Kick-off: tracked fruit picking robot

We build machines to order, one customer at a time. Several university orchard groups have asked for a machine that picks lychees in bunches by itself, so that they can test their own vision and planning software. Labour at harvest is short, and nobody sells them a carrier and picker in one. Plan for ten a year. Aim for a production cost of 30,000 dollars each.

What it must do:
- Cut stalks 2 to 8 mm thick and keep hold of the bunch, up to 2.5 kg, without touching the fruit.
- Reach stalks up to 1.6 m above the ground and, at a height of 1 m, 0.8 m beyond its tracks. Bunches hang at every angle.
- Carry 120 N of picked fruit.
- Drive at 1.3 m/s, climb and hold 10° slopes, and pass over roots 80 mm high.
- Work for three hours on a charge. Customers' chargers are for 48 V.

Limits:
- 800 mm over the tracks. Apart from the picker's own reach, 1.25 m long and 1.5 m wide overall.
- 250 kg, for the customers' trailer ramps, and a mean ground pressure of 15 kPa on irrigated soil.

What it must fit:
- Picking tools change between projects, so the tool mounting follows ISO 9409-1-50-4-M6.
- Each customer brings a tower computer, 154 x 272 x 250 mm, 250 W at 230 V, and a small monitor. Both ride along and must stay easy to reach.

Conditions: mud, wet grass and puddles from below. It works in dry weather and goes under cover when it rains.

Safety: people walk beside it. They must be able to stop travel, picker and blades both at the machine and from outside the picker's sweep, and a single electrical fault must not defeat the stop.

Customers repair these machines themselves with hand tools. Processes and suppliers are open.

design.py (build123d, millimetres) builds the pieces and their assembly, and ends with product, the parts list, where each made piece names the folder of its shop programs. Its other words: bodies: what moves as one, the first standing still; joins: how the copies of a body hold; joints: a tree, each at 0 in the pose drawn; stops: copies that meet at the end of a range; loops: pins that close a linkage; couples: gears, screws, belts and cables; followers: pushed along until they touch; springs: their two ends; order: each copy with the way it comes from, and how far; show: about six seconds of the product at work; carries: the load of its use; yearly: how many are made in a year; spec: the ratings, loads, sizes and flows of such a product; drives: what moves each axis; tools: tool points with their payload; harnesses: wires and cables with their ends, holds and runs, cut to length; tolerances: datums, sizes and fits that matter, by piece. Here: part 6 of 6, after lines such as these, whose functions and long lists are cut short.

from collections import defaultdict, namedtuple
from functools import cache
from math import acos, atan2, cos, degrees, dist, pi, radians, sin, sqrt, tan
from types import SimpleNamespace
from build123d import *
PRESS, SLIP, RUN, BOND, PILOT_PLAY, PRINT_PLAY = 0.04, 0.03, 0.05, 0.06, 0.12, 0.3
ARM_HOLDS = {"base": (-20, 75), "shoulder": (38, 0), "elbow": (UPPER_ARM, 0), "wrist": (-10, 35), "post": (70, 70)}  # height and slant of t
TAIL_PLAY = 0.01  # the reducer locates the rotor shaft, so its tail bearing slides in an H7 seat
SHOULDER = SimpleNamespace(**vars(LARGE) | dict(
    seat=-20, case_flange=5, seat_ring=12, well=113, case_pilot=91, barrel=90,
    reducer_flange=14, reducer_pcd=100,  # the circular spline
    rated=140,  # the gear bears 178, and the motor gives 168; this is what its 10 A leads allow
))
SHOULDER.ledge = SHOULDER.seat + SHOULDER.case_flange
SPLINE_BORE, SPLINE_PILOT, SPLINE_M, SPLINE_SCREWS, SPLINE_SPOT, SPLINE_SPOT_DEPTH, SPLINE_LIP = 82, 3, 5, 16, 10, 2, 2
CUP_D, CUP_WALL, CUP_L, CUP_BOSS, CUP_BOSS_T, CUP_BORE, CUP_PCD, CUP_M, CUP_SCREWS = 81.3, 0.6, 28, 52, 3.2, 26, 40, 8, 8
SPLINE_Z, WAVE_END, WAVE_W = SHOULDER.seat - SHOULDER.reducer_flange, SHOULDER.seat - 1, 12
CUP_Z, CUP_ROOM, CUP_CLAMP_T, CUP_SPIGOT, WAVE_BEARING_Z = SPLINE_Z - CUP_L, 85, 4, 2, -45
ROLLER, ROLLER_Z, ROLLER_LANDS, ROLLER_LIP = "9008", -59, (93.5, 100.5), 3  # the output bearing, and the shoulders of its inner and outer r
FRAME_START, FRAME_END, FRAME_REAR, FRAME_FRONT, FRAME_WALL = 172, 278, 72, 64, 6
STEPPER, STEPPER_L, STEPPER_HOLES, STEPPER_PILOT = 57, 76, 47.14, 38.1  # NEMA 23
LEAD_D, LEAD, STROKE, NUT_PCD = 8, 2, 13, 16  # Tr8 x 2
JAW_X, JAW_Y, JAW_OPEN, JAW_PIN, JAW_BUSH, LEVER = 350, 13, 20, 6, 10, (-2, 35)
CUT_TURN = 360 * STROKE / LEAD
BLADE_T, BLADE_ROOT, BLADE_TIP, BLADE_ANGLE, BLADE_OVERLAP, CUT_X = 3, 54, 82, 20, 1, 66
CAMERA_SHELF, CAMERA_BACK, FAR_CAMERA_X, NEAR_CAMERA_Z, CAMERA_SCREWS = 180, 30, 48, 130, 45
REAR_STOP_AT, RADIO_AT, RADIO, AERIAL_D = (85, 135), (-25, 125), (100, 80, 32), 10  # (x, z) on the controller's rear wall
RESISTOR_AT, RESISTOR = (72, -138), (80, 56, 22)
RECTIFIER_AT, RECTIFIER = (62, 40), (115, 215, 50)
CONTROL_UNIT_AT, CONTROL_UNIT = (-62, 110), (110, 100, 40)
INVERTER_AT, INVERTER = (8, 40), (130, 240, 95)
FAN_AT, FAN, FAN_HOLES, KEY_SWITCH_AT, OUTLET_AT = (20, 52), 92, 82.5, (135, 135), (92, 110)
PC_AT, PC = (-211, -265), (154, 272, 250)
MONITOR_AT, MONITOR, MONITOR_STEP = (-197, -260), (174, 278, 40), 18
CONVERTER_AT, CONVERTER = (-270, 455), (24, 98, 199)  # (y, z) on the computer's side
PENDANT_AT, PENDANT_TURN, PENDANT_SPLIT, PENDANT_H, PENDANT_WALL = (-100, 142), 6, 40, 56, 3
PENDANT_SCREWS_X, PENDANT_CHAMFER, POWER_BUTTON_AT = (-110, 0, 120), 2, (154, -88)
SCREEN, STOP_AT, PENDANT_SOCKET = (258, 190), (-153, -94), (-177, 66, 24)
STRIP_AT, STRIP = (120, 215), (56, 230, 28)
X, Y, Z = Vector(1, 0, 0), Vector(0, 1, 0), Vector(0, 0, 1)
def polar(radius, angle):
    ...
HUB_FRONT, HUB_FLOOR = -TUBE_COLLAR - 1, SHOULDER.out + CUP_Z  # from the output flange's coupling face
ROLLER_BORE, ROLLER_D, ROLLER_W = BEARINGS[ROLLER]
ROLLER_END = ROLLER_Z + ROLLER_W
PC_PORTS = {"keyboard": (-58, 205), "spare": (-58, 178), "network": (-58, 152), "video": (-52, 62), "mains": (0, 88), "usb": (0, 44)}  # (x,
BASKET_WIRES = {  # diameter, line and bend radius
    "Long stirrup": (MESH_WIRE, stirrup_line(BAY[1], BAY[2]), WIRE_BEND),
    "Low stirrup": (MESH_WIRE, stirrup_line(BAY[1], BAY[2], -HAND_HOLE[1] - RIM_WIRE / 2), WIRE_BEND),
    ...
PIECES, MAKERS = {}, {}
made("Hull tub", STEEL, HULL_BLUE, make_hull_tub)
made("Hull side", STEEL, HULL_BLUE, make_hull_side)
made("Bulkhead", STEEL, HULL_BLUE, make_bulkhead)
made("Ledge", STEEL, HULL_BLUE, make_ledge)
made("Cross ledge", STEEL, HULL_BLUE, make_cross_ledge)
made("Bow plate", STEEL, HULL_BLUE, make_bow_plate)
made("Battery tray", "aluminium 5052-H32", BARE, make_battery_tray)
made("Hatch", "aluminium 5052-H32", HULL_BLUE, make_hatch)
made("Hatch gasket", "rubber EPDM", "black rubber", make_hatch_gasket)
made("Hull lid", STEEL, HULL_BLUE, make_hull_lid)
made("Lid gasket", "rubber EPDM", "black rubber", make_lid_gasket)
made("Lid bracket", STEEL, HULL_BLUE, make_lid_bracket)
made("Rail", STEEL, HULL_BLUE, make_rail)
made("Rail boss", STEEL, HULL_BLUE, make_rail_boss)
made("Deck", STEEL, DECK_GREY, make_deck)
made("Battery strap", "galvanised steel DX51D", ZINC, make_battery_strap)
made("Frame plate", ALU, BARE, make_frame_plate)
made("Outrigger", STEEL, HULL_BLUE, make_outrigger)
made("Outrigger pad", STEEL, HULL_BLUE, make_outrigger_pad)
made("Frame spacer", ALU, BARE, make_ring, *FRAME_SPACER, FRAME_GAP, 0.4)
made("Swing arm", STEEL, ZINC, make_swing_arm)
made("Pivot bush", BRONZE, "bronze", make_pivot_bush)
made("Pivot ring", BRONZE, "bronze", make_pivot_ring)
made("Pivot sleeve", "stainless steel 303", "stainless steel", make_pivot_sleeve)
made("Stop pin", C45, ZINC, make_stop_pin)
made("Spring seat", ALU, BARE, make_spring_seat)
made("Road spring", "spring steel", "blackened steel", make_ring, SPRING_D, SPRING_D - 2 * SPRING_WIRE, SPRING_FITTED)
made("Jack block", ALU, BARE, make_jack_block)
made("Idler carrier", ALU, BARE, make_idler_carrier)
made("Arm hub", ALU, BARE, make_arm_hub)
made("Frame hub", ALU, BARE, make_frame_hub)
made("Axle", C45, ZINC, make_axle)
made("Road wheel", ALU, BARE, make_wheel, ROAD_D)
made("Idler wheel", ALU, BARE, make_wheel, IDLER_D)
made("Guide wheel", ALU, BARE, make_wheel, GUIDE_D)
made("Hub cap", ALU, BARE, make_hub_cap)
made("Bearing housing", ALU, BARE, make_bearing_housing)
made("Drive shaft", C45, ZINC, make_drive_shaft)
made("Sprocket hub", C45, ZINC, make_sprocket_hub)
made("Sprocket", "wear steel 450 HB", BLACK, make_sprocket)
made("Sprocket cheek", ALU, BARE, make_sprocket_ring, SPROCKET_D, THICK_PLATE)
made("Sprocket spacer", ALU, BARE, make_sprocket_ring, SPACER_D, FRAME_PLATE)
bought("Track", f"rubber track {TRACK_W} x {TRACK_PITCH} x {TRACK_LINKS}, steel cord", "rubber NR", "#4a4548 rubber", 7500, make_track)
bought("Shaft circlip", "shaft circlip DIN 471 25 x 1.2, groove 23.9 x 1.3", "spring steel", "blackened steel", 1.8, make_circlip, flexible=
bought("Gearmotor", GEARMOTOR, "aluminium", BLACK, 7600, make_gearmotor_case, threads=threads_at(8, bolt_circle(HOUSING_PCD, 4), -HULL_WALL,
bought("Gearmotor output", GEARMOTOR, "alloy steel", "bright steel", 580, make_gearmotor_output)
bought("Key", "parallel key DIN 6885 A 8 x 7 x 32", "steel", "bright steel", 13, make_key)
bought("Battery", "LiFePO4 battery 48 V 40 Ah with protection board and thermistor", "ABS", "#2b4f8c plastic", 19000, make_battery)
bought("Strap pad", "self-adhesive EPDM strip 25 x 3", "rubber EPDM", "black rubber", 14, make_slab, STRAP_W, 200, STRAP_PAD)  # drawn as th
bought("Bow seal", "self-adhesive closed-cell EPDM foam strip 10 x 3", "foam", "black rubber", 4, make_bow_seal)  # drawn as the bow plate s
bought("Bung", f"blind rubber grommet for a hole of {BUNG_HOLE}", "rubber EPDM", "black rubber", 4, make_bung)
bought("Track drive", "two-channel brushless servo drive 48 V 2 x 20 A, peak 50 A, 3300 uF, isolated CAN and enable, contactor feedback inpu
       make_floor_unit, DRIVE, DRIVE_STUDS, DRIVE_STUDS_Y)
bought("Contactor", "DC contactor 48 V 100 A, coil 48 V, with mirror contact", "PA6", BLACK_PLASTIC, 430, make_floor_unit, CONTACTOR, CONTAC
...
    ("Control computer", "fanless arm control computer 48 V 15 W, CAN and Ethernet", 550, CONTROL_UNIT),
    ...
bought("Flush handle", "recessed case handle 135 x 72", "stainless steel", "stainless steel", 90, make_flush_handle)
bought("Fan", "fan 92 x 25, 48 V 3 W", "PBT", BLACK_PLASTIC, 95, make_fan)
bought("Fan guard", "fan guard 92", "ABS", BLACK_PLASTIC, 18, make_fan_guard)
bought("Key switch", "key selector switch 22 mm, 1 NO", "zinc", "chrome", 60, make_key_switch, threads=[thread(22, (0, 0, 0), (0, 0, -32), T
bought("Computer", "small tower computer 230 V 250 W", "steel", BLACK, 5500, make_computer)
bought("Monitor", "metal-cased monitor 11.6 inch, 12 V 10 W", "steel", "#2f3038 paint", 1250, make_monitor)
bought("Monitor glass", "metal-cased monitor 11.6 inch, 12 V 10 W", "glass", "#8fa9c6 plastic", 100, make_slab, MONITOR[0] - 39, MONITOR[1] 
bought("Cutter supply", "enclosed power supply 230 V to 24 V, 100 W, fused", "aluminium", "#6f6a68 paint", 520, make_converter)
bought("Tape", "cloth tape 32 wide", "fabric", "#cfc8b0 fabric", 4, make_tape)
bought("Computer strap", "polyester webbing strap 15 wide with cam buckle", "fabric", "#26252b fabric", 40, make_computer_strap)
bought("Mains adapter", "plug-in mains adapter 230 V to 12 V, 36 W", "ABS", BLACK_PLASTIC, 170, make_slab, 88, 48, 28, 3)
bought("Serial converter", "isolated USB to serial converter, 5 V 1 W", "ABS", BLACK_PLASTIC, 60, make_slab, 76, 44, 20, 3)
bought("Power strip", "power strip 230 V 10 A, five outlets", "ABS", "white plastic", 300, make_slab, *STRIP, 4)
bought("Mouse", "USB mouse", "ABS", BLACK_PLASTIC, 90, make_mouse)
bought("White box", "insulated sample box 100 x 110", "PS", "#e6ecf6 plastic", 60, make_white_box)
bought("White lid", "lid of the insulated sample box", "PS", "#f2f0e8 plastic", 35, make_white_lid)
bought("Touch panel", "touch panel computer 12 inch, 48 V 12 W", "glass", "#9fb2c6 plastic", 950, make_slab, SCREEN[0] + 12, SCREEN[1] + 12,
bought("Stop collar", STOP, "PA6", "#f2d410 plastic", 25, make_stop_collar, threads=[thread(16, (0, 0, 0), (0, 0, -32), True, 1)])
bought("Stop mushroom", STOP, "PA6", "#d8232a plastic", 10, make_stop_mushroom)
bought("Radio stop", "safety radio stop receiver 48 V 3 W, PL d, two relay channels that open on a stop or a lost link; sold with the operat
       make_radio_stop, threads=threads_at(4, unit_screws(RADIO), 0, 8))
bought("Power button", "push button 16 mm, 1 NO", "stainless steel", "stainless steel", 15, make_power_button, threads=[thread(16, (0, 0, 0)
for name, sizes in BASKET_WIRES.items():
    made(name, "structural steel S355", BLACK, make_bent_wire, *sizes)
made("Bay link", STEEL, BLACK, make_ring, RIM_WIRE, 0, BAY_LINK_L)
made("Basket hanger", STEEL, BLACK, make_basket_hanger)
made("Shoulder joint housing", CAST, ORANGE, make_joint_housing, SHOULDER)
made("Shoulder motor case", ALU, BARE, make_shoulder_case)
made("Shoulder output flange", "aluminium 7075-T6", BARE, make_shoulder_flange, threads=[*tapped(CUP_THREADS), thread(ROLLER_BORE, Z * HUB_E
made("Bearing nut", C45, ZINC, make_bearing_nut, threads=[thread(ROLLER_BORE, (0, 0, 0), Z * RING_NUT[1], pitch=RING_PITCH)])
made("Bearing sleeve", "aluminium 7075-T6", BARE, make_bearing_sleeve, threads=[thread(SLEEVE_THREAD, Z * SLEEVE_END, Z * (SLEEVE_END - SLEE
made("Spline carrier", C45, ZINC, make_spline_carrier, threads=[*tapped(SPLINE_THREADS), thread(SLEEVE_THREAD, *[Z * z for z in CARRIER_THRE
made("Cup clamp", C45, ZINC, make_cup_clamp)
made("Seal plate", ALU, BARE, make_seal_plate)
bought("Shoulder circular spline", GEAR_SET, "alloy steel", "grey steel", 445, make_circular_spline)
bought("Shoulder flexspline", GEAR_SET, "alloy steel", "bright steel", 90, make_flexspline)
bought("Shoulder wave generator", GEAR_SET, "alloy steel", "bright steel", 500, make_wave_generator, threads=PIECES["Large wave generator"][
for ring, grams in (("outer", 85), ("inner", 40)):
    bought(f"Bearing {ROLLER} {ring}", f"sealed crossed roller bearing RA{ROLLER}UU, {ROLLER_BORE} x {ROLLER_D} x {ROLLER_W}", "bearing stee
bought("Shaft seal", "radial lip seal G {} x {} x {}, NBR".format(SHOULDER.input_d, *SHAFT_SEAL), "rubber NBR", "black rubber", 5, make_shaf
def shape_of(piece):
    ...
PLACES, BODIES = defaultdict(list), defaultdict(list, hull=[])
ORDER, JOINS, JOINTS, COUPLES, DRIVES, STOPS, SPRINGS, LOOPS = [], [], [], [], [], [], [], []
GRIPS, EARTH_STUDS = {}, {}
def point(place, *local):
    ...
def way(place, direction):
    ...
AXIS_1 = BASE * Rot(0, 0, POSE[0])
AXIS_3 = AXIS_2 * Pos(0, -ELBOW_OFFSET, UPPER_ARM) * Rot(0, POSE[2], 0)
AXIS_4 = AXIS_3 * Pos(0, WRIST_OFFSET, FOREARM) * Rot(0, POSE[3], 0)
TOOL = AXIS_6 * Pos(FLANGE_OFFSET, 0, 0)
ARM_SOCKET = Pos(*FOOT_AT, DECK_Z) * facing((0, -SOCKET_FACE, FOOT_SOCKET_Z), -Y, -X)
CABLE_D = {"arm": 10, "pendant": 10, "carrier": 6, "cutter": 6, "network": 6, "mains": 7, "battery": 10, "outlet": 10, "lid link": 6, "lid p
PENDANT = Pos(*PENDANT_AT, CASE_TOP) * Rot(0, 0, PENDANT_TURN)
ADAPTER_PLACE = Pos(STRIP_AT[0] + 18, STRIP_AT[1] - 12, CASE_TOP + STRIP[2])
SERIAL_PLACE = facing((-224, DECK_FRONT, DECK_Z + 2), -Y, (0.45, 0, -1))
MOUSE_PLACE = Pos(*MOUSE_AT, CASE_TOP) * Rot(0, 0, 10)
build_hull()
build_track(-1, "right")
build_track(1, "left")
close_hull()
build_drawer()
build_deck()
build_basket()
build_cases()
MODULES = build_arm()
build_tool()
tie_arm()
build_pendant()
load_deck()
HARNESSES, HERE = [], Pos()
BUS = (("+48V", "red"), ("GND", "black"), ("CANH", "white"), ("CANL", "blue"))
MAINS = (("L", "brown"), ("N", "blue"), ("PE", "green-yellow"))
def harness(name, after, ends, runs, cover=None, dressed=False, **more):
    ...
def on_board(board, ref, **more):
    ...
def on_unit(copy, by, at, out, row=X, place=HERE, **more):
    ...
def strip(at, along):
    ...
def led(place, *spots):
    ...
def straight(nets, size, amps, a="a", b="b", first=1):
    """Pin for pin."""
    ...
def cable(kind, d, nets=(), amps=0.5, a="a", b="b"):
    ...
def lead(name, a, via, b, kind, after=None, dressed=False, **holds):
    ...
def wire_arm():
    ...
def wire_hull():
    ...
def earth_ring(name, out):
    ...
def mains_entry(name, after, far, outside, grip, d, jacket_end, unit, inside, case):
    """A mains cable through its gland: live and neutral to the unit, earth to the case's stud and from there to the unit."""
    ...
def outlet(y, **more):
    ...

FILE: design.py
def wire_cases():
    inverter, rectifier, computer = (PLACES[name][0] for name in ("Inverter", "Rectifier", "Control computer"))
    terminal = lambda by, x, z, **more: on_unit("Inverter-1", by, (x, -INVERTER[1] / 2, z), -Y, place=inverter, **more)
    harness("fan", "@supply cover", {"a": on_unit("Fan-1", "lead", (FAN / 2, 0, -18), X, Y, PLACES["Fan"][0]), "b": terminal("JST XH 2", -55, 40)}, [["a", (-238, 85, 432), "b"]],
            wires=straight((("FAN+", "red"), ("FAN-", "black")), "AWG24", 0.1))
    harness("key switch", "@supply cover", {"a": on_unit("Key switch-1", "screw", (0, 0, -32), -Z, place=PLACES["Key switch"][0], pitch=8), "b": terminal("pluggable 3.81 2", -50, 72)},
            [["a", (-205, 280, 515), (-208, 90, 500), (-209, 62, 478), "b"]], "twisted", wires=straight((("REMOTE", "white"), ("ON", "white")), "0.5 mm2", 0.1))
    mains_entry("inverter outlet", "@supply cover", on_unit("Power strip-1", "lead", (0, -STRIP[1] / 2, 14), -Y, place=PLACES["Power strip"][0], after="Power strip-1"),
                [(105, 20, 598), (70, -35, 540), (-20, -70, 470), (-150, -85, 410), "tie", (-281, 40, 390), (-298, 170, 420), (-328, 250, 465)], "outlet", CABLE_D["outlet"],
                strip((-180, 95, 500), -Y), terminal("ferrule", 0, 70, pitch=8), [(-195, 250, 498)], "Supply")
    harness("deck bond", "@supply", {"a": earth_ring("Bond", -X), "b": earth_ring("Deck", X)}, [["a", (-178, -12, 420), (-165, -28, 395), "b"]], wires=[["PE", "a.1", "b.1", "2.5 mm2 flex green-yellow"]])
    for cover, case, out, via in (  # each strap lets its cover stand beside the case
        ("Supply cover", "supply", Y, [(-205, 62, 460), (-200, 70, 545), (-215, 150, 565), (-240, 150, 520)]),
        ("Supply side", "supply", Y, [(-135, 75, 470), (-135, 90, 550), (-112, 160, 555), (-88, 130, 505)]),
        ("Controller cover", "controller", X, [(232, 325, 440), (225, 270, 465), (190, 215, 500), (235, 200, 510)]),
    ):
        ends = {"a": earth_ring(f"{cover} strap", out), "b": {**earth_ring(cover, Y * (1 if cover == "Supply side" else -1)), "after": f"@{cover.lower()}"}}
        harness(f"{cover.lower()} bond", f"@{case}", ends, [["a", *via, "b"]], wires=[["PE", "a.1", "b.1", "1.5 mm2 flex green-yellow"]])
    mains_entry("controller mains", "@controller", outlet(85, after="Power strip-1", exit=(-0.6, -0.8, 0)), [(82, 235, 662), (84, 170, 640), (86, 100, 604), (80, 10, 592), (45, -45, 545), (12, -50, 505)],
                "mains", CABLE_D["mains"], strip((75, 50, 470), X), on_unit("Rectifier-1", "ferrule", (25, -RECTIFIER[1] / 2, 25), -Y, place=rectifier, pitch=8), [(15, 42, 492)], "Controller")
    harness("rectifier", "@controller", {"a": on_unit("Rectifier-1", "ferrule", (-35, -RECTIFIER[1] / 2, 25), -Y, place=rectifier, pitch=8), "b": on_board("Safety board-1", "J1")},
            [["a", (140, 86, 410), "b"]], wires=straight((BUS[1], ("+48VIN", "red")), "AWG16 silicone", 12))
    harness("brake resistor", "@controller", {"a": on_unit("Brake resistor-1", "lead", (-RESISTOR[0] / 2, -8, 12), -X, Y, PLACES["Brake resistor"][0]), "b": on_board("Safety board-1", "J7")},
            [["a", (100, 35, 402), "b"]], wires=straight((("+48V", "white"), ("DUMP", "white")), "AWG16 silicone", 7))
    fused = (("+48VF", "red"), *BUS[1:])
    harness("control computer", "@controller", {"a": on_board("Safety board-1", "J5"), "b": on_unit("Control computer-1", "pluggable 3.81 6", (0, -CONTROL_UNIT[1] / 2, 18), -Y, -X, computer)},
            [["a", (58, 200, 410), "b"]], "twisted", wires=straight((*fused, ("RESET", "yellow"), ("ENABLE", "green")), "AWG22", 0.3))
    lead("arm cable", on_board("Safety board-1", "J2"), ["gland", (-25, -72, 400), (-78, -135, 386), (-70, -240, 386), (-15, -335, 386), (25, -398, 400)],
         on_unit("Arm socket-1", "M23 4", (32, 0, 75), X, Y, ARM_SOCKET, drawn="Arm plug-1", after="Arm plug-1"), cable("2x2x1.5 twisted cable", CABLE_D["arm"], BUS, 12), "@controller", gland=GRIPS["arm"])
    lead("cutter stop", on_board("Safety board-1", "J6", fitted_in_place=True), ["gland", (70, -52, 402), (10, -62, 392)], on_board("Cutter board-1", "J4", after="Cutter board-1"),
         cable("2x0.34 cable", CABLE_D["cutter"], (("+24V", "red"), ("+24VM", "white")), 2), "@controller", gland=GRIPS["cutter"])
    loop = (*fused, ("STOP1", "yellow"), ("STOP2", "green"))
    plug = on_unit("Pendant socket-1", "M23 8", (0, 0, 72), Z, place=PLACES["Pendant plug"][0], drawn="Pendant plug-1", after="Pendant plug-1")
    radio = lambda x: on_unit("Radio stop-1", "pluggable 3.81 4", (x, -20, RADIO[2]), Z, place=PLACES["Radio stop"][0], keyed="by a coding pin", fitted_in_place=True)
    ends = {"a": plug, "b": strip((8, 270, 460), -Y), "c": on_board("Safety board-1", "J3", fitted_in_place=True), "in": radio(15), "out": radio(-15),
            "stop": on_unit("Stop collar-1", "solder", (0, 0, -32), -Z, place=PLACES["Stop collar"][0], pitch=3)}
    chains = [("b.1", "in.1", "out.1", "c.1"), ("b.2", "in.2", "out.2", "c.2"), ("b.3", "c.3"), ("b.4", "c.4"),
              ("b.5", "stop.1", "stop.2", "in.3", "out.3", "c.5"), ("b.6", "stop.3", "stop.4", "in.4", "out.4", "c.6")]  # each stop channel goes through the mushroom and the receiver in turn
    harness("pendant cable", "@controller", ends, [
        ["a", (-410, 200, 598), (-427, 275, 530), (-375, 355, 450), (-280, 400, 425), (-130, 425, 435), (-30, 432, 458), "gland", "b", "c"],
        ["b", (35, 238, 475), "fork", "out"], ["fork", "in"], ["fork", (170, 265, 515), "stop"]], holds={"gland": GRIPS["pendant"], "fork": {"at": (70, 255, 492), "along": (1, 1, 0)}},
        cables=[cable("3x2x0.34 twisted cable", CABLE_D["pendant"], loop)],
        wires=[[net, a, b, f"AWG22 {colour}", 0.3] for (net, colour), chain in zip(loop, chains) for a, b in zip(chain[::2], chain[1::2])])
    under = PENDANT_H - PENDANT_WALL - 18
    ends = {"a": on_unit("Pendant socket-1", "solder", (0, 0, -9), -Z, place=PLACES["Pendant socket"][0], pitch=2.5), "b": on_unit("Touch panel-1", "JST XH 4", (-70, 60, under), -Z, place=PENDANT),
            "stop": on_unit("Stop collar-2", "solder", (*STOP_AT, PENDANT_H - 32), -Z, place=PENDANT, pitch=3)}
    harness("pendant", "Pendant socket-1", ends, [["a", *led(PENDANT, (-125, 85, 14), (-85, 85, 12)), "b"], ["a", *led(PENDANT, (-110, 40, 12), (-100, -50, 10)), "stop"]], "twisted",
            wires=straight(fused, "AWG24", 0.3) + [[net, f"a.{pin}", f"stop.{k}", f"AWG24 {colour}", 0.1] for k, pin in enumerate((1, 5, 1, 6), 1) for net, colour in [loop[pin - 1]]])
    ends = {"a": on_unit("Power button-1", "solder", (*POWER_BUTTON_AT, PENDANT_H - 24), -Z, place=PENDANT, pitch=5), "b": on_unit("Touch panel-1", "JST PH 2", (110, -80, under), -Z, place=PENDANT)}
    harness("power button", "Power button-1", ends, [["a", point(PENDANT, 132, -84, 16), "b"]], wires=straight((("POWER", "white"), BUS[1]), "AWG26", 0.1))


def pc_port(name, by, **more):
    x, z = PC_PORTS[name]
    return on_unit("Computer-1", by, (x, 6 - PC[1] / 2, z), -Y, X, PLACES["Computer"][0], **more)


def front_usb(x):
    return on_unit("Computer-1", "USB-A", (x, PC[1] / 2, 110), Y, X, PLACES["Computer"][0])


def wire_computer():
    monitor, supply = PLACES["Monitor"][0], PLACES["Cutter supply"][0]
    lead("network", pc_port("network", "RJ45", after="Computer-1"),
         [(-274, -468, 520), (-300, -482, 460), (-333, -488, 380), (-307, -492, 301), (-224, -492, 240), (-97, -480, 222), (-5, -452, 330), (-6, -422, 405), (-45, -340, 402), (-92, -230, 384), (-90, -120, 395), (-20, -60, 452), "gland", (70, 130, 462)],
         on_unit("Control computer-1", "RJ45", (38, -CONTROL_UNIT[1] / 2, 22), -Y, place=PLACES["Control computer"][0], fitted_in_place=True), cable("Cat6 black", CABLE_D["network"], amps=0.1), "@controller", gland=GRIPS["network"])
    lead("computer mains", pc_port("mains", "C13"), [(-185, -475, 465), (-110, -465, 438), (-50, -410, 420), "tie", (-104, -220, 386), (-100, -125, 420), (-10, -45, 560), (70, -12, 622), (112, 45, 648)],
         outlet(-95, exit=-Y), cable("3x1 mains cable", CABLE_D["mains"], MAINS, 1.2), tie=GRIPS["computer mains"])
    lead("cutter mains", on_unit("Cutter supply-1", "ferrule", (-12, CONVERTER[1] / 2, 165), Y, Z, supply, pitch=8),
         ["tie", (-220, -50, 540), (-90, -25, 545), (20, -15, 610), (80, 25, 650), (90, 90, 655)], outlet(-62, exit=(-0.6, -0.8, 0)), cable("3x0.75 mains cable", 6, MAINS, 0.5), tie=GRIPS["cutter mains"])
    lead("cutter supply", on_unit("Cutter supply-1", "ferrule", (-12, CONVERTER[1] / 2, 120), Y, Z, supply, pitch=8), [(-298, -170, 540), (-280, -110, 410), (-160, -100, 384), (-60, -80, 400)],
         on_board("Cutter board-1", "J1"), cable("2x0.75 cable", 5, (("+24V", "red"), BUS[1]), 2))
    coil = [(-322 - 0.02 * angle, -368 + u, 492 + v) for angle in range(-90, 361, 45) for u, v in [polar(62, angle)]]
    lead("video", pc_port("video", "HDMI"), [(-268, -458, 446), (-298, -470, 438), (-322, -435, 430), *coil, (-325, -312, 600), (-338, -318, 665)],
         on_unit("Monitor-1", "lead", (-MONITOR[0] / 2, -60, 30), -X, Y, monitor), cable("HDMI cable black", 5, amps=0.1), dressed=True)
    lead("monitor supply", on_unit("Mains adapter-1", "lead", (30, -24, 14), -Y, place=ADAPTER_PLACE), [(150, 140, 625), (140, 40, 600), (105, -30, 592), (-60, -55, 600), (-150, -65, 655)],
         on_unit("Monitor-1", "barrel", (30, MONITOR[1] / 2, 24), Y, place=monitor), cable("2x0.5 cable", 3.5, amps=1))
    lead("mouse", on_unit("Mouse-1", "lead", (54, 0, 7), X, Y, MOUSE_PLACE), [(280, 70, 592), (230, 25, 590), (130, 12, 590), (85, -15, 520), (50, -70, 440), (-80, -95, 470), (-140, -75, 495)],
         front_usb(55), cable("USB cable black", 3, amps=0.1))
    lead("converter", on_unit("Serial converter-1", "lead", (-38, 0, 12), -X, Y, SERIAL_PLACE), [(-245, -440, 452), (-225, -465, 455), (-212, -450, 434)], pc_port("usb", "USB-A"), cable("USB cable black", 3.5, amps=0.2))
    lead("serial", on_unit("Serial converter-1", "lead", (38, 0, 12), X, Y, SERIAL_PLACE), [(-185, -448, 305), (-130, -452, 270), (-45, -442, 305), (-40, -425, 405), (-48, -370, 415), (-47, -270, 400)],
         on_board("Cutter board-1", "J3"), cable("3x0.25 screened cable black", 6, (BUS[1], ("RX", "white"), ("TX", "green")), 0.1))


def wire_tool():
    """Both cameras' leads and the cutter's go down the outside of the arm as one bundle, tied to each link. Its slack hangs in short loops at the joints, high above the tracks"""
    phases = (("A1", "black"), ("A2", "green"), ("B1", "red"), ("B2", "blue"))
    ends = {"near": on_unit("Near camera-1", "lead", (CAMERA_BACK + 4, -10, NEAR_CAMERA_Z - 22), -Z, Y, TOOL), "near plug": front_usb(30),
            "far": on_unit("Far camera-1", "lead", (FAR_CAMERA_X - 15, -40, CAMERA_SHELF + 8), -X, Y, TOOL), "far plug": front_usb(5),
            "a": on_unit("Stepper-1", "lead", (FRAME_END - FRAME_WALL - STEPPER_L, 0, -18), -X, Y, TOOL), "b": on_board("Cutter board-1", "J2"),
            "home": on_unit("Limit switch-1", "lead", (2, 10, 3.2), Y, X, PLACES["Limit switch"][0]), "fork": {**strip(point(TOOL, 150, 0, -60), way(TOOL, (3, 0, 1))), "body": "tool"}}
    holds = {name: GRIPS[name] for name in (*ARM_HOLDS, "flange", "black tie", "white tie", "deck", "computer")}
    for later in (*[ends[name] for name in ("near", "far", "near plug", "far plug", "b")], *holds.values()):
        later["after"] = "Computer-1"
    harness("tool leads", "Limit switch-1", ends, [
        ["near", *led(TOOL, (40, -4, 78), (42, 18, 62), (28, 40, 68), (5, 42, 80), (-9, 22, 78)), "post"],
        ["far", *led(TOOL, (0, -36, 182), (-20, -10, 155), (-16, 26, 120), (-10, 28, 88)), "post"],
        ["a", *led(TOOL, (180, 0, -38)), "fork", *led(TOOL, (100, 8, -72), (48, 28, -66), (14, 40, -30)), "flange", *led(TOOL, (3, 38, 60), (-7, 21, 74)), "post"],
        ["home", *led(TOOL, (278, 30, -36), (240, 14, -42), (185, 2, -48)), "fork"],
        ["post", *led(TOOL, (-13, -35, 50), (-20, -52, 0)), *led(AXIS_4, (80, -48, 0), (88, -25, -85), (82, 35, -120), (66, 90, -65), (54, 75, 12), (50, 30, 20)), "wrist",
         *led(AXIS_4, (52, -22, -45), (46, -45, -105), (22, -70, -148), (-12, -92, -135), (-25, -110, -92)), "black tie", "white tie",
         *led(AXIS_3, (55, 0, 75), (85, 50, 55), (65, 70, 110), (0, 80, 140), (-30, 112, 100)), "elbow", "shoulder",
         *led(AXIS_1, (74, 145, -5), (110, 160, -50), (160, 140, -35), (155, 90, 0), (100, 50, -5), (72, 22, -14)), "base",
         (148, -362, 468), (92, -385, 440), (20, -392, 422), (-45, -360, 420), (-55, -295, 422), (-15, -255, 420), (35, -265, 410), (45, -305, 398), (15, -318, 391), "deck", (-45, -275, 398), (-25, -240, 400), "b"],
        ["deck", (-60, -270, 402), (-110, -215, 398), "computer", (-125, -70, 425), (-160, -50, 480), "near plug"],
        ["computer", (-128, -60, 420), (-180, -40, 475), "far plug"]], holds=holds,
        cables=[cable("USB robot cable white", 4, amps=0.6, a="near", b="near plug"), cable("USB robot cable black", 4, amps=0.4, a="far", b="far plug"),
                cable("6x0.34 robot cable black", 5, (*phases, ("HOME", "white"), ("GND", "brown")), 2, "fork")],
        wires=straight(phases, "AWG22 silicone", 2, b="fork") + [["HOME", "home.1", "fork.5", "AWG26 silicone white", 0.1], ["GND", "home.2", "fork.6", "AWG26 silicone brown", 0.1]])


wire_arm()
wire_hull()
wire_cases()
wire_computer()
wire_tool()


def copies(piece):
    return [place * shape_of(piece) for place in PLACES[piece]]


if __name__ == "__main__":
    assembly = Compound(children=[
        *copies("Hull tub"),  # Hull tub
        *copies("Hull side"),  # Hull side
        *copies("Bulkhead"),  # Bulkhead
        *copies("Ledge"),  # Ledge
        *copies("Cross ledge"),  # Cross ledge
        *copies("Bow plate"),  # Bow plate
        *copies("Battery tray"),  # Battery tray
        *copies("Hatch"),  # Hatch
        *copies("Hatch gasket"),  # Hatch gasket
        *copies("Hull lid"),  # Hull lid
        *copies("Lid gasket"),  # Lid gasket
        *copies("Lid bracket"),  # Lid bracket
        *copies("Rail"),  # Rail
        *copies("Rail boss"),  # Rail boss
        *copies("Deck"),  # Deck
        *copies("Battery strap"),  # Battery strap
        *copies("Frame plate"),  # Frame plate
        *copies("Outrigger"),  # Outrigger
        *copies("Outrigger pad"),  # Outrigger pad
        *copies("Frame spacer"),  # Frame spacer
        *copies("Swing arm"),  # Swing arm
        *copies("Pivot bush"),  # Pivot bush
        *copies("Pivot ring"),  # Pivot ring
        *copies("Pivot sleeve"),  # Pivot sleeve
        *copies("Stop pin"),  # Stop pin
        *copies("Spring seat"),  # Spring seat
        *copies("Road spring"),  # Road spring
        *copies("Jack block"),  # Jack block
        *copies("Idler carrier"),  # Idler carrier
        *copies("Arm hub"),  # Arm hub
        *copies("Frame hub"),  # Frame hub
        *copies("Axle"),  # Axle
        *copies("Road wheel"),  # Road wheel
        *copies("Idler wheel"),  # Idler wheel
        *copies("Guide wheel"),  # Guide wheel
        *copies("Hub cap"),  # Hub cap
        *copies("Bearing housing"),  # Bearing housing
        *copies("Drive shaft"),  # Drive shaft
        *copies("Sprocket hub"),  # Sprocket hub
        *copies("Sprocket"),  # Sprocket
        *copies("Sprocket cheek"),  # Sprocket cheek
        *copies("Sprocket spacer"),  # Sprocket spacer
        *copies("Track"),  # Track
        *copies("Shaft circlip"),  # Shaft circlip
        *copies("Gearmotor"),  # Gearmotor
        *copies("Gearmotor output"),  # Gearmotor output
        *copies("Key"),  # Key
        *copies("Battery"),  # Battery
        *copies("Strap pad"),  # Strap pad
        *copies("Bow seal"),  # Bow seal
        *copies("Bung"),  # Bung
        *copies("Track drive"),  # Track drive
        *copies("Contactor"),  # Contactor
        *copies("Precharge unit"),  # Precharge unit
        *copies("Drawer plug"),  # Drawer plug
        *copies("Drawer socket"),  # Drawer socket
        *copies("Fuse holder"),  # Fuse holder
        *copies("Isolator"),  # Isolator
        *copies("Inverter breaker"),  # Inverter breaker
        *copies("Charge breaker"),  # Charge breaker
        *copies("Charge socket"),  # Charge socket
        *copies("Tie mount"),  # Tie mount
        *copies("Large joint housing"),  # Large joint housing
        *copies("Large joint cap"),  # Large joint cap
        *copies("Large cap gasket"),  # Large cap gasket
        *copies("Large sliding ring"),  # Large sliding ring
        *copies("Large band"),  # Large band
        *copies("Large motor case"),  # Large motor case
        *copies("Wave washer 6804"),  # Wave washer 6804
        *copies("Large rotor shaft"),  # Large rotor shaft
        *copies("Large output flange"),  # Large output flange
        *copies("Large cable tube"),  # Large cable tube
        *copies("Large drive board"),  # Large drive board
        *copies("Large reducer"),  # Large reducer
        *copies("Large reducer output"),  # Large reducer output
        *copies("Large wave generator"),  # Large wave generator
        *copies("Large stator"),  # Large stator
        *copies("Large rotor"),  # Large rotor
        *copies("Bearing 6703 outer"),  # Bearing 6703 outer
        *copies("Bearing 6703 inner"),  # Bearing 6703 inner
        *copies("Large brake"),  # Large brake
        *copies("Large brake disc"),  # Large brake disc
        *copies("Large motor encoder ring"),  # Large motor encoder ring
        *copies("Large joint encoder ring"),  # Large joint encoder ring
        *copies("Small joint housing"),  # Small joint housing
        *copies("Small joint cap"),  # Small joint cap
        *copies("Small cap gasket"),  # Small cap gasket
        *copies("Small sliding ring"),  # Small sliding ring
        *copies("Small band"),  # Small band
        *copies("Small motor case"),  # Small motor case
        *copies("Wave washer 6802"),  # Wave washer 6802
        *copies("Small rotor shaft"),  # Small rotor shaft
        *copies("Small output flange"),  # Small output flange
        *copies("Small cable tube"),  # Small cable tube
        *copies("Small drive board"),  # Small drive board
        *copies("Small reducer"),  # Small reducer
        *copies("Small reducer output"),  # Small reducer output
        *copies("Small wave generator"),  # Small wave generator
        *copies("Small stator"),  # Small stator
        *copies("Small rotor"),  # Small rotor
        *copies("Bearing 6701 outer"),  # Bearing 6701 outer
        *copies("Bearing 6701 inner"),  # Bearing 6701 inner
        *copies("Small brake"),  # Small brake
        *copies("Small brake disc"),  # Small brake disc
        *copies("Small motor encoder ring"),  # Small motor encoder ring
        *copies("Small joint encoder ring"),  # Small joint encoder ring
        *copies("Base sliding ring"),  # Base sliding ring
        *copies("Tool sliding ring"),  # Tool sliding ring
        *copies("Foot"),  # Foot
        *copies("Collar"),  # Collar
        *copies("Upper arm tube"),  # Upper arm tube
        *copies("Elbow bend"),  # Elbow bend
        *copies("Forearm tube"),  # Forearm tube
        *copies("Forearm end"),  # Forearm end
        *copies("Elbow band"),  # Elbow band
        *copies("White cable tie"),  # White cable tie
        *copies("Black cable tie"),  # Black cable tie
        *copies("Tool end"),  # Tool end
        *copies("Tool board"),  # Tool board
        *copies("Tool socket"),  # Tool socket
        *copies("Arm socket"),  # Arm socket
        *copies("Arm plug"),  # Arm plug
        *copies("Pendant socket"),  # Pendant socket
        *copies("Pendant plug"),  # Pendant plug
        *copies("Wrist adapter"),  # Wrist adapter
        *copies("Flange bush"),  # Flange bush
        *copies("Beam bush"),  # Beam bush
        *copies("Beam"),  # Beam
        *copies("Motor frame"),  # Motor frame
        *copies("Camera holder"),  # Camera holder
        *copies("Nose flange"),  # Nose flange
        *copies("Nose plate"),  # Nose plate
        *copies("Nose"),  # Nose
        *copies("Crosshead"),  # Crosshead
        *copies("Jaw link"),  # Jaw link
        *copies("Blade holder"),  # Blade holder
        *copies("Jaw bush"),  # Jaw bush
        *copies("Blade"),  # Blade
        *copies("Rigid clamp"),  # Rigid clamp
        *copies("Clamp frame"),  # Clamp frame
        *copies("Pressure plate"),  # Pressure plate
        *copies("Clamp spring"),  # Clamp spring
        *copies("Slot nut"),  # Slot nut
        *copies("Stepper"),  # Stepper
        *copies("Lead screw"),  # Lead screw
        *copies("Lead nut"),  # Lead nut
        *copies("Limit switch"),  # Limit switch
        *copies("Switch plunger"),  # Switch plunger
        *copies("Far camera"),  # Far camera
        *copies("Near camera"),  # Near camera
        *copies("Controller base"),  # Controller base
        *copies("Controller cover"),  # Controller cover
        *copies("Supply base"),  # Supply base
        *copies("Supply cover"),  # Supply cover
        *copies("Supply side"),  # Supply side
        *copies("Safety board"),  # Safety board
        *copies("Cutter board"),  # Cutter board
        *copies("Pendant back"),  # Pendant back
        *copies("Pendant bezel"),  # Pendant bezel
        *copies("Case foot"),  # Case foot
        *copies("Rectifier"),  # Rectifier
        *copies("Control computer"),  # Control computer
        *copies("Inverter"),  # Inverter
        *copies("Brake resistor"),  # Brake resistor
        *copies("Flush handle"),  # Flush handle
        *copies("Fan"),  # Fan
        *copies("Fan guard"),  # Fan guard
        *copies("Key switch"),  # Key switch
        *copies("Computer"),  # Computer
        *copies("Monitor"),  # Monitor
        *copies("Monitor glass"),  # Monitor glass
        *copies("Cutter supply"),  # Cutter supply
        *copies("Tape"),  # Tape
        *copies("Computer strap"),  # Computer strap
        *copies("Mains adapter"),  # Mains adapter
        *copies("Serial converter"),  # Serial converter
        *copies("Power strip"),  # Power strip
        *copies("Mouse"),  # Mouse
        *copies("White box"),  # White box
        *copies("White lid"),  # White lid
        *copies("Touch panel"),  # Touch panel
        *copies("Stop collar"),  # Stop collar
        *copies("Stop mushroom"),  # Stop mushroom
        *copies("Radio stop"),  # Radio stop
        *copies("Power button"),  # Power button
        *copies("Long stirrup"),  # Long stirrup
        *copies("Short stirrup"),  # Short stirrup
        *copies("Low stirrup"),  # Low stirrup
        *copies("Half hoop"),  # Half hoop
        *copies("Upper hoop"),  # Upper hoop
        *copies("Middle hoop"),  # Middle hoop
        *copies("Lower hoop"),  # Lower hoop
        *copies("Basket handle"),  # Basket handle
        *copies("Basket rim"),  # Basket rim
        *copies("Foot rim"),  # Foot rim
        *copies("Bay link"),  # Bay link
        *copies("Basket hanger"),  # Basket hanger
        *copies("Clinch stud M4"),  # Clinch stud M4
        *copies("Bearing 6002 outer"),  # Bearing 6002 outer
        *copies("Bearing 6002 inner"),  # Bearing 6002 inner
        *copies("Dowel pin 6x12"),  # Dowel pin 6x12
        *copies("Hexagon screw M8x60"),  # Hexagon screw M8x60
        *copies("Nut M8"),  # Nut M8
        *copies("Hexagon screw M8x50"),  # Hexagon screw M8x50
        *copies("Lock nut M8"),  # Lock nut M8
        *copies("Countersunk screw M8x25"),  # Countersunk screw M8x25
        *copies("Bearing 6205 outer"),  # Bearing 6205 outer
        *copies("Bearing 6205 inner"),  # Bearing 6205 inner
        *copies("Cap screw M8x30"),  # Cap screw M8x30
        *copies("Hexagon screw M6x50"),  # Hexagon screw M6x50
        *copies("Lock nut M6"),  # Lock nut M6
        *copies("Cap screw M6x20"),  # Cap screw M6x20
        *copies("Lock nut M4"),  # Lock nut M4
        *copies("Panel nut M12x1"),  # Panel nut M12x1
        *copies("Panel nut M22x1"),  # Panel nut M22x1
        *copies("Button screw M4x8"),  # Button screw M4x8
        *copies("Cable gland 6"),  # Cable gland 6
        *copies("Panel nut M16x1.5"),  # Panel nut M16x1.5
        *copies("Cable gland 5.5"),  # Cable gland 5.5
        *copies("Clinch nut M6"),  # Clinch nut M6
        *copies("Hexagon screw M6x16"),  # Hexagon screw M6x16
        *copies("Clinch stud M6"),  # Clinch stud M6
        *copies("Button screw M6x16"),  # Button screw M6x16
        *copies("Hexagon screw M6x12"),  # Hexagon screw M6x12
        *copies("Nut M4"),  # Nut M4
        *copies("Tie post 25"),  # Tie post 25
        *copies("Button screw M8x16"),  # Button screw M8x16
        *copies("Nut M12"),  # Nut M12
        *copies("Cable gland 10"),  # Cable gland 10
        *copies("Cap screw M5x16"),  # Cap screw M5x16
        *copies("Tapping screw 3.5x9.5"),  # Tapping screw 3.5x9.5
        *copies("Tapping screw 3.5x16"),  # Tapping screw 3.5x16
        *copies("Clinch standoff"),  # Clinch standoff
        *copies("Button screw M3x6"),  # Button screw M3x6
        *copies("Cable gland 7"),  # Cable gland 7
        *copies("Panel nut M16x1"),  # Panel nut M16x1
        *copies("Standoff M3x8"),  # Standoff M3x8
        *copies("Cap screw M3x30"),  # Cap screw M3x30
        *copies("Bearing 6804 outer"),  # Bearing 6804 outer
        *copies("Bearing 6804 inner"),  # Bearing 6804 inner
        *copies("Cap screw M4x20"),  # Cap screw M4x20
        *copies("Cap screw M5x12"),  # Cap screw M5x12
        *copies("Set screw M3x6"),  # Set screw M3x6
        *copies("Standoff M3x35"),  # Standoff M3x35
        *copies("Grommet 14x6"),  # Grommet 14x6
        *copies("Grommet 14x4"),  # Grommet 14x4
        *copies("Cap screw M2x25"),  # Cap screw M2x25
        *copies("Bearing 6802 outer"),  # Bearing 6802 outer
        *copies("Bearing 6802 inner"),  # Bearing 6802 inner
        *copies("Cap screw M3x25"),  # Cap screw M3x25
        *copies("Cap screw M4x12"),  # Cap screw M4x12
        *copies("Cap screw M3x16"),  # Cap screw M3x16
        *copies("Standoff M3x22"),  # Standoff M3x22
        *copies("Grommet 10x4"),  # Grommet 10x4
        *copies("Standoff M3x10"),  # Standoff M3x10
        *copies("Hexagon screw M4x14"),  # Hexagon screw M4x14
        *copies("Set screw M5x16"),  # Set screw M5x16
        *copies("Dowel pin 4x8"),  # Dowel pin 4x8
        *copies("Cap screw M4x16"),  # Cap screw M4x16
        *copies("Tie post 8"),  # Tie post 8
        *copies("Hexagon screw M3x10"),  # Hexagon screw M3x10
        *copies("Set screw M3x12"),  # Set screw M3x12
        *copies("Button screw M3x8"),  # Button screw M3x8
        *copies("Cap screw M3x12"),  # Cap screw M3x12
        *copies("Cap screw M2x10"),  # Cap screw M2x10
        *copies("Button screw M4x16"),  # Button screw M4x16
        *copies("Shoulder screw 5x10"),  # Shoulder screw 5x10
        *copies("Wave washer M6"),  # Wave washer M6
        *copies("Dowel pin 6x30"),  # Dowel pin 6x30
        *copies("Shoulder screw 5x12"),  # Shoulder screw 5x12
        *copies("Washer M4"),  # Washer M4
        *copies("Button screw M4x20"),  # Button screw M4x20
        *copies("Tapping screw 2.9x19"),  # Tapping screw 2.9x19
        *copies("Washer M6"),  # Washer M6
        *copies("Cap screw M3x10"),  # Cap screw M3x10
        *copies("Cap screw M4x25"),  # Cap screw M4x25
        *copies("Panel nut M20x1.5"),  # Panel nut M20x1.5
        *copies("Shoulder joint housing"),  # Shoulder joint housing
        *copies("Shoulder motor case"),  # Shoulder motor case
        *copies("Shoulder output flange"),  # Shoulder output flange
        *copies("Bearing nut"),  # Bearing nut
        *copies("Bearing sleeve"),  # Bearing sleeve
        *copies("Spline carrier"),  # Spline carrier
        *copies("Cup clamp"),  # Cup clamp
        *copies("Seal plate"),  # Seal plate
        *copies("Shoulder circular spline"),  # Shoulder circular spline
        *copies("Shoulder flexspline"),  # Shoulder flexspline
        *copies("Shoulder wave generator"),  # Shoulder wave generator
        *copies("Bearing 9008 outer"),  # Bearing 9008 outer
        *copies("Bearing 9008 inner"),  # Bearing 9008 inner
        *copies("Shaft seal"),  # Shaft seal
        *copies("Cap screw M8x20"),  # Cap screw M8x20
        *copies("Cap screw M5x25"),  # Cap screw M5x25
        *copies("Cap screw M5x35"),  # Cap screw M5x35
    ])

product = {
    "name": "Tracked lychee picking robot",
    "yearly": 10,
    "pieces": PIECES,
    "bodies": BODIES,
    "joins": JOINS,
    "joints": JOINTS,
    "stops": STOPS,
    "loops": LOOPS,
    "couples": COUPLES,
    "followers": [
        {"joint": "switch plunger", "between": ["Switch plunger-1", "Crosshead-1"], "toward": 1},
        {"joint": "pressure plate", "between": ["Pressure plate-1", "Rigid clamp-1"], "toward": -1},
    ],
    "springs": SPRINGS,
    "drives": DRIVES,
    "tools": [{"on": "Nose-1", "at": point(TOOL, JAW_X + CUT_X, 0), "payload_kg": 2.5}],
    "carries": [{"on": [f"{wire}-{k + 1}" for wire in BASKET_WIRES if "stirrup" in wire for k in range(len(PLACES[wire]))], "newtons": 120}],  # both bays full of fruit
    "tolerances": {  # the seats that keep the shoulder's gear set concentric
        piece: {"features": [{"at": [d / 2, 0, z], "size": size} for d, z, size in seats]} for piece, seats in {
            "Shoulder output flange": [(ROLLER_BORE, SHOULDER.out + ROLLER_Z + ROLLER_W / 2, "h6"), (CUP_BORE, HUB_FLOOR - CUP_SPIGOT / 2, "H7")],
            "Bearing sleeve": [(ROLLER_D + TAIL_PLAY, ROLLER_Z + ROLLER_W / 2, "H7")],
            "Spline carrier": [(ROLLER_D - SLIP, ROLLER_END + 1, "h6"), (SHOULDER.body + SLIP, SPLINE_Z - SPLINE_PILOT / 2, "H7")],
            "Shoulder motor case": [(SHOULDER.reducer_d + SLIP, SHOULDER.seat - SPLINE_LIP / 2, "H7")],
        }.items()
    },
    "harnesses": HARNESSES,
    "order": ORDER,
    "show": [
        {"move": {"left track": 240, "right track": 240}, "seconds": 1},
        {"move": {"base": 12, "shoulder": 16, "elbow": -8, "wrist pitch": 8, "wrist yaw": 12, "wrist roll": 15}, "seconds": 1.2},
        {"move": {"cutter": CUT_TURN}, "seconds": 1.4},
        {"move": {"base": 26, "shoulder": -15, "elbow": 47, "wrist pitch": -24, "wrist yaw": -15, "wrist roll": 0}, "seconds": 1.5},
        {"move": {"cutter": 0}, "seconds": 1.4},
        {"move": {"base": 0, "shoulder": 0, "elbow": 0, "wrist pitch": 0, "wrist yaw": 0}, "seconds": 1.3},
    ],
    "spec": {
        "grams": 206000,
        "volts": 48,  # the battery's; an inverter feeds the deck with 230 V
        "work": [{"drive": "cutter", "by": "motor", "out": "crosshead", "travel": STROKE, "newtons": 810, "rated": 1200}],  # 150 N on the edges and 70 N on the clamp, at a stalk of 8
    },
}
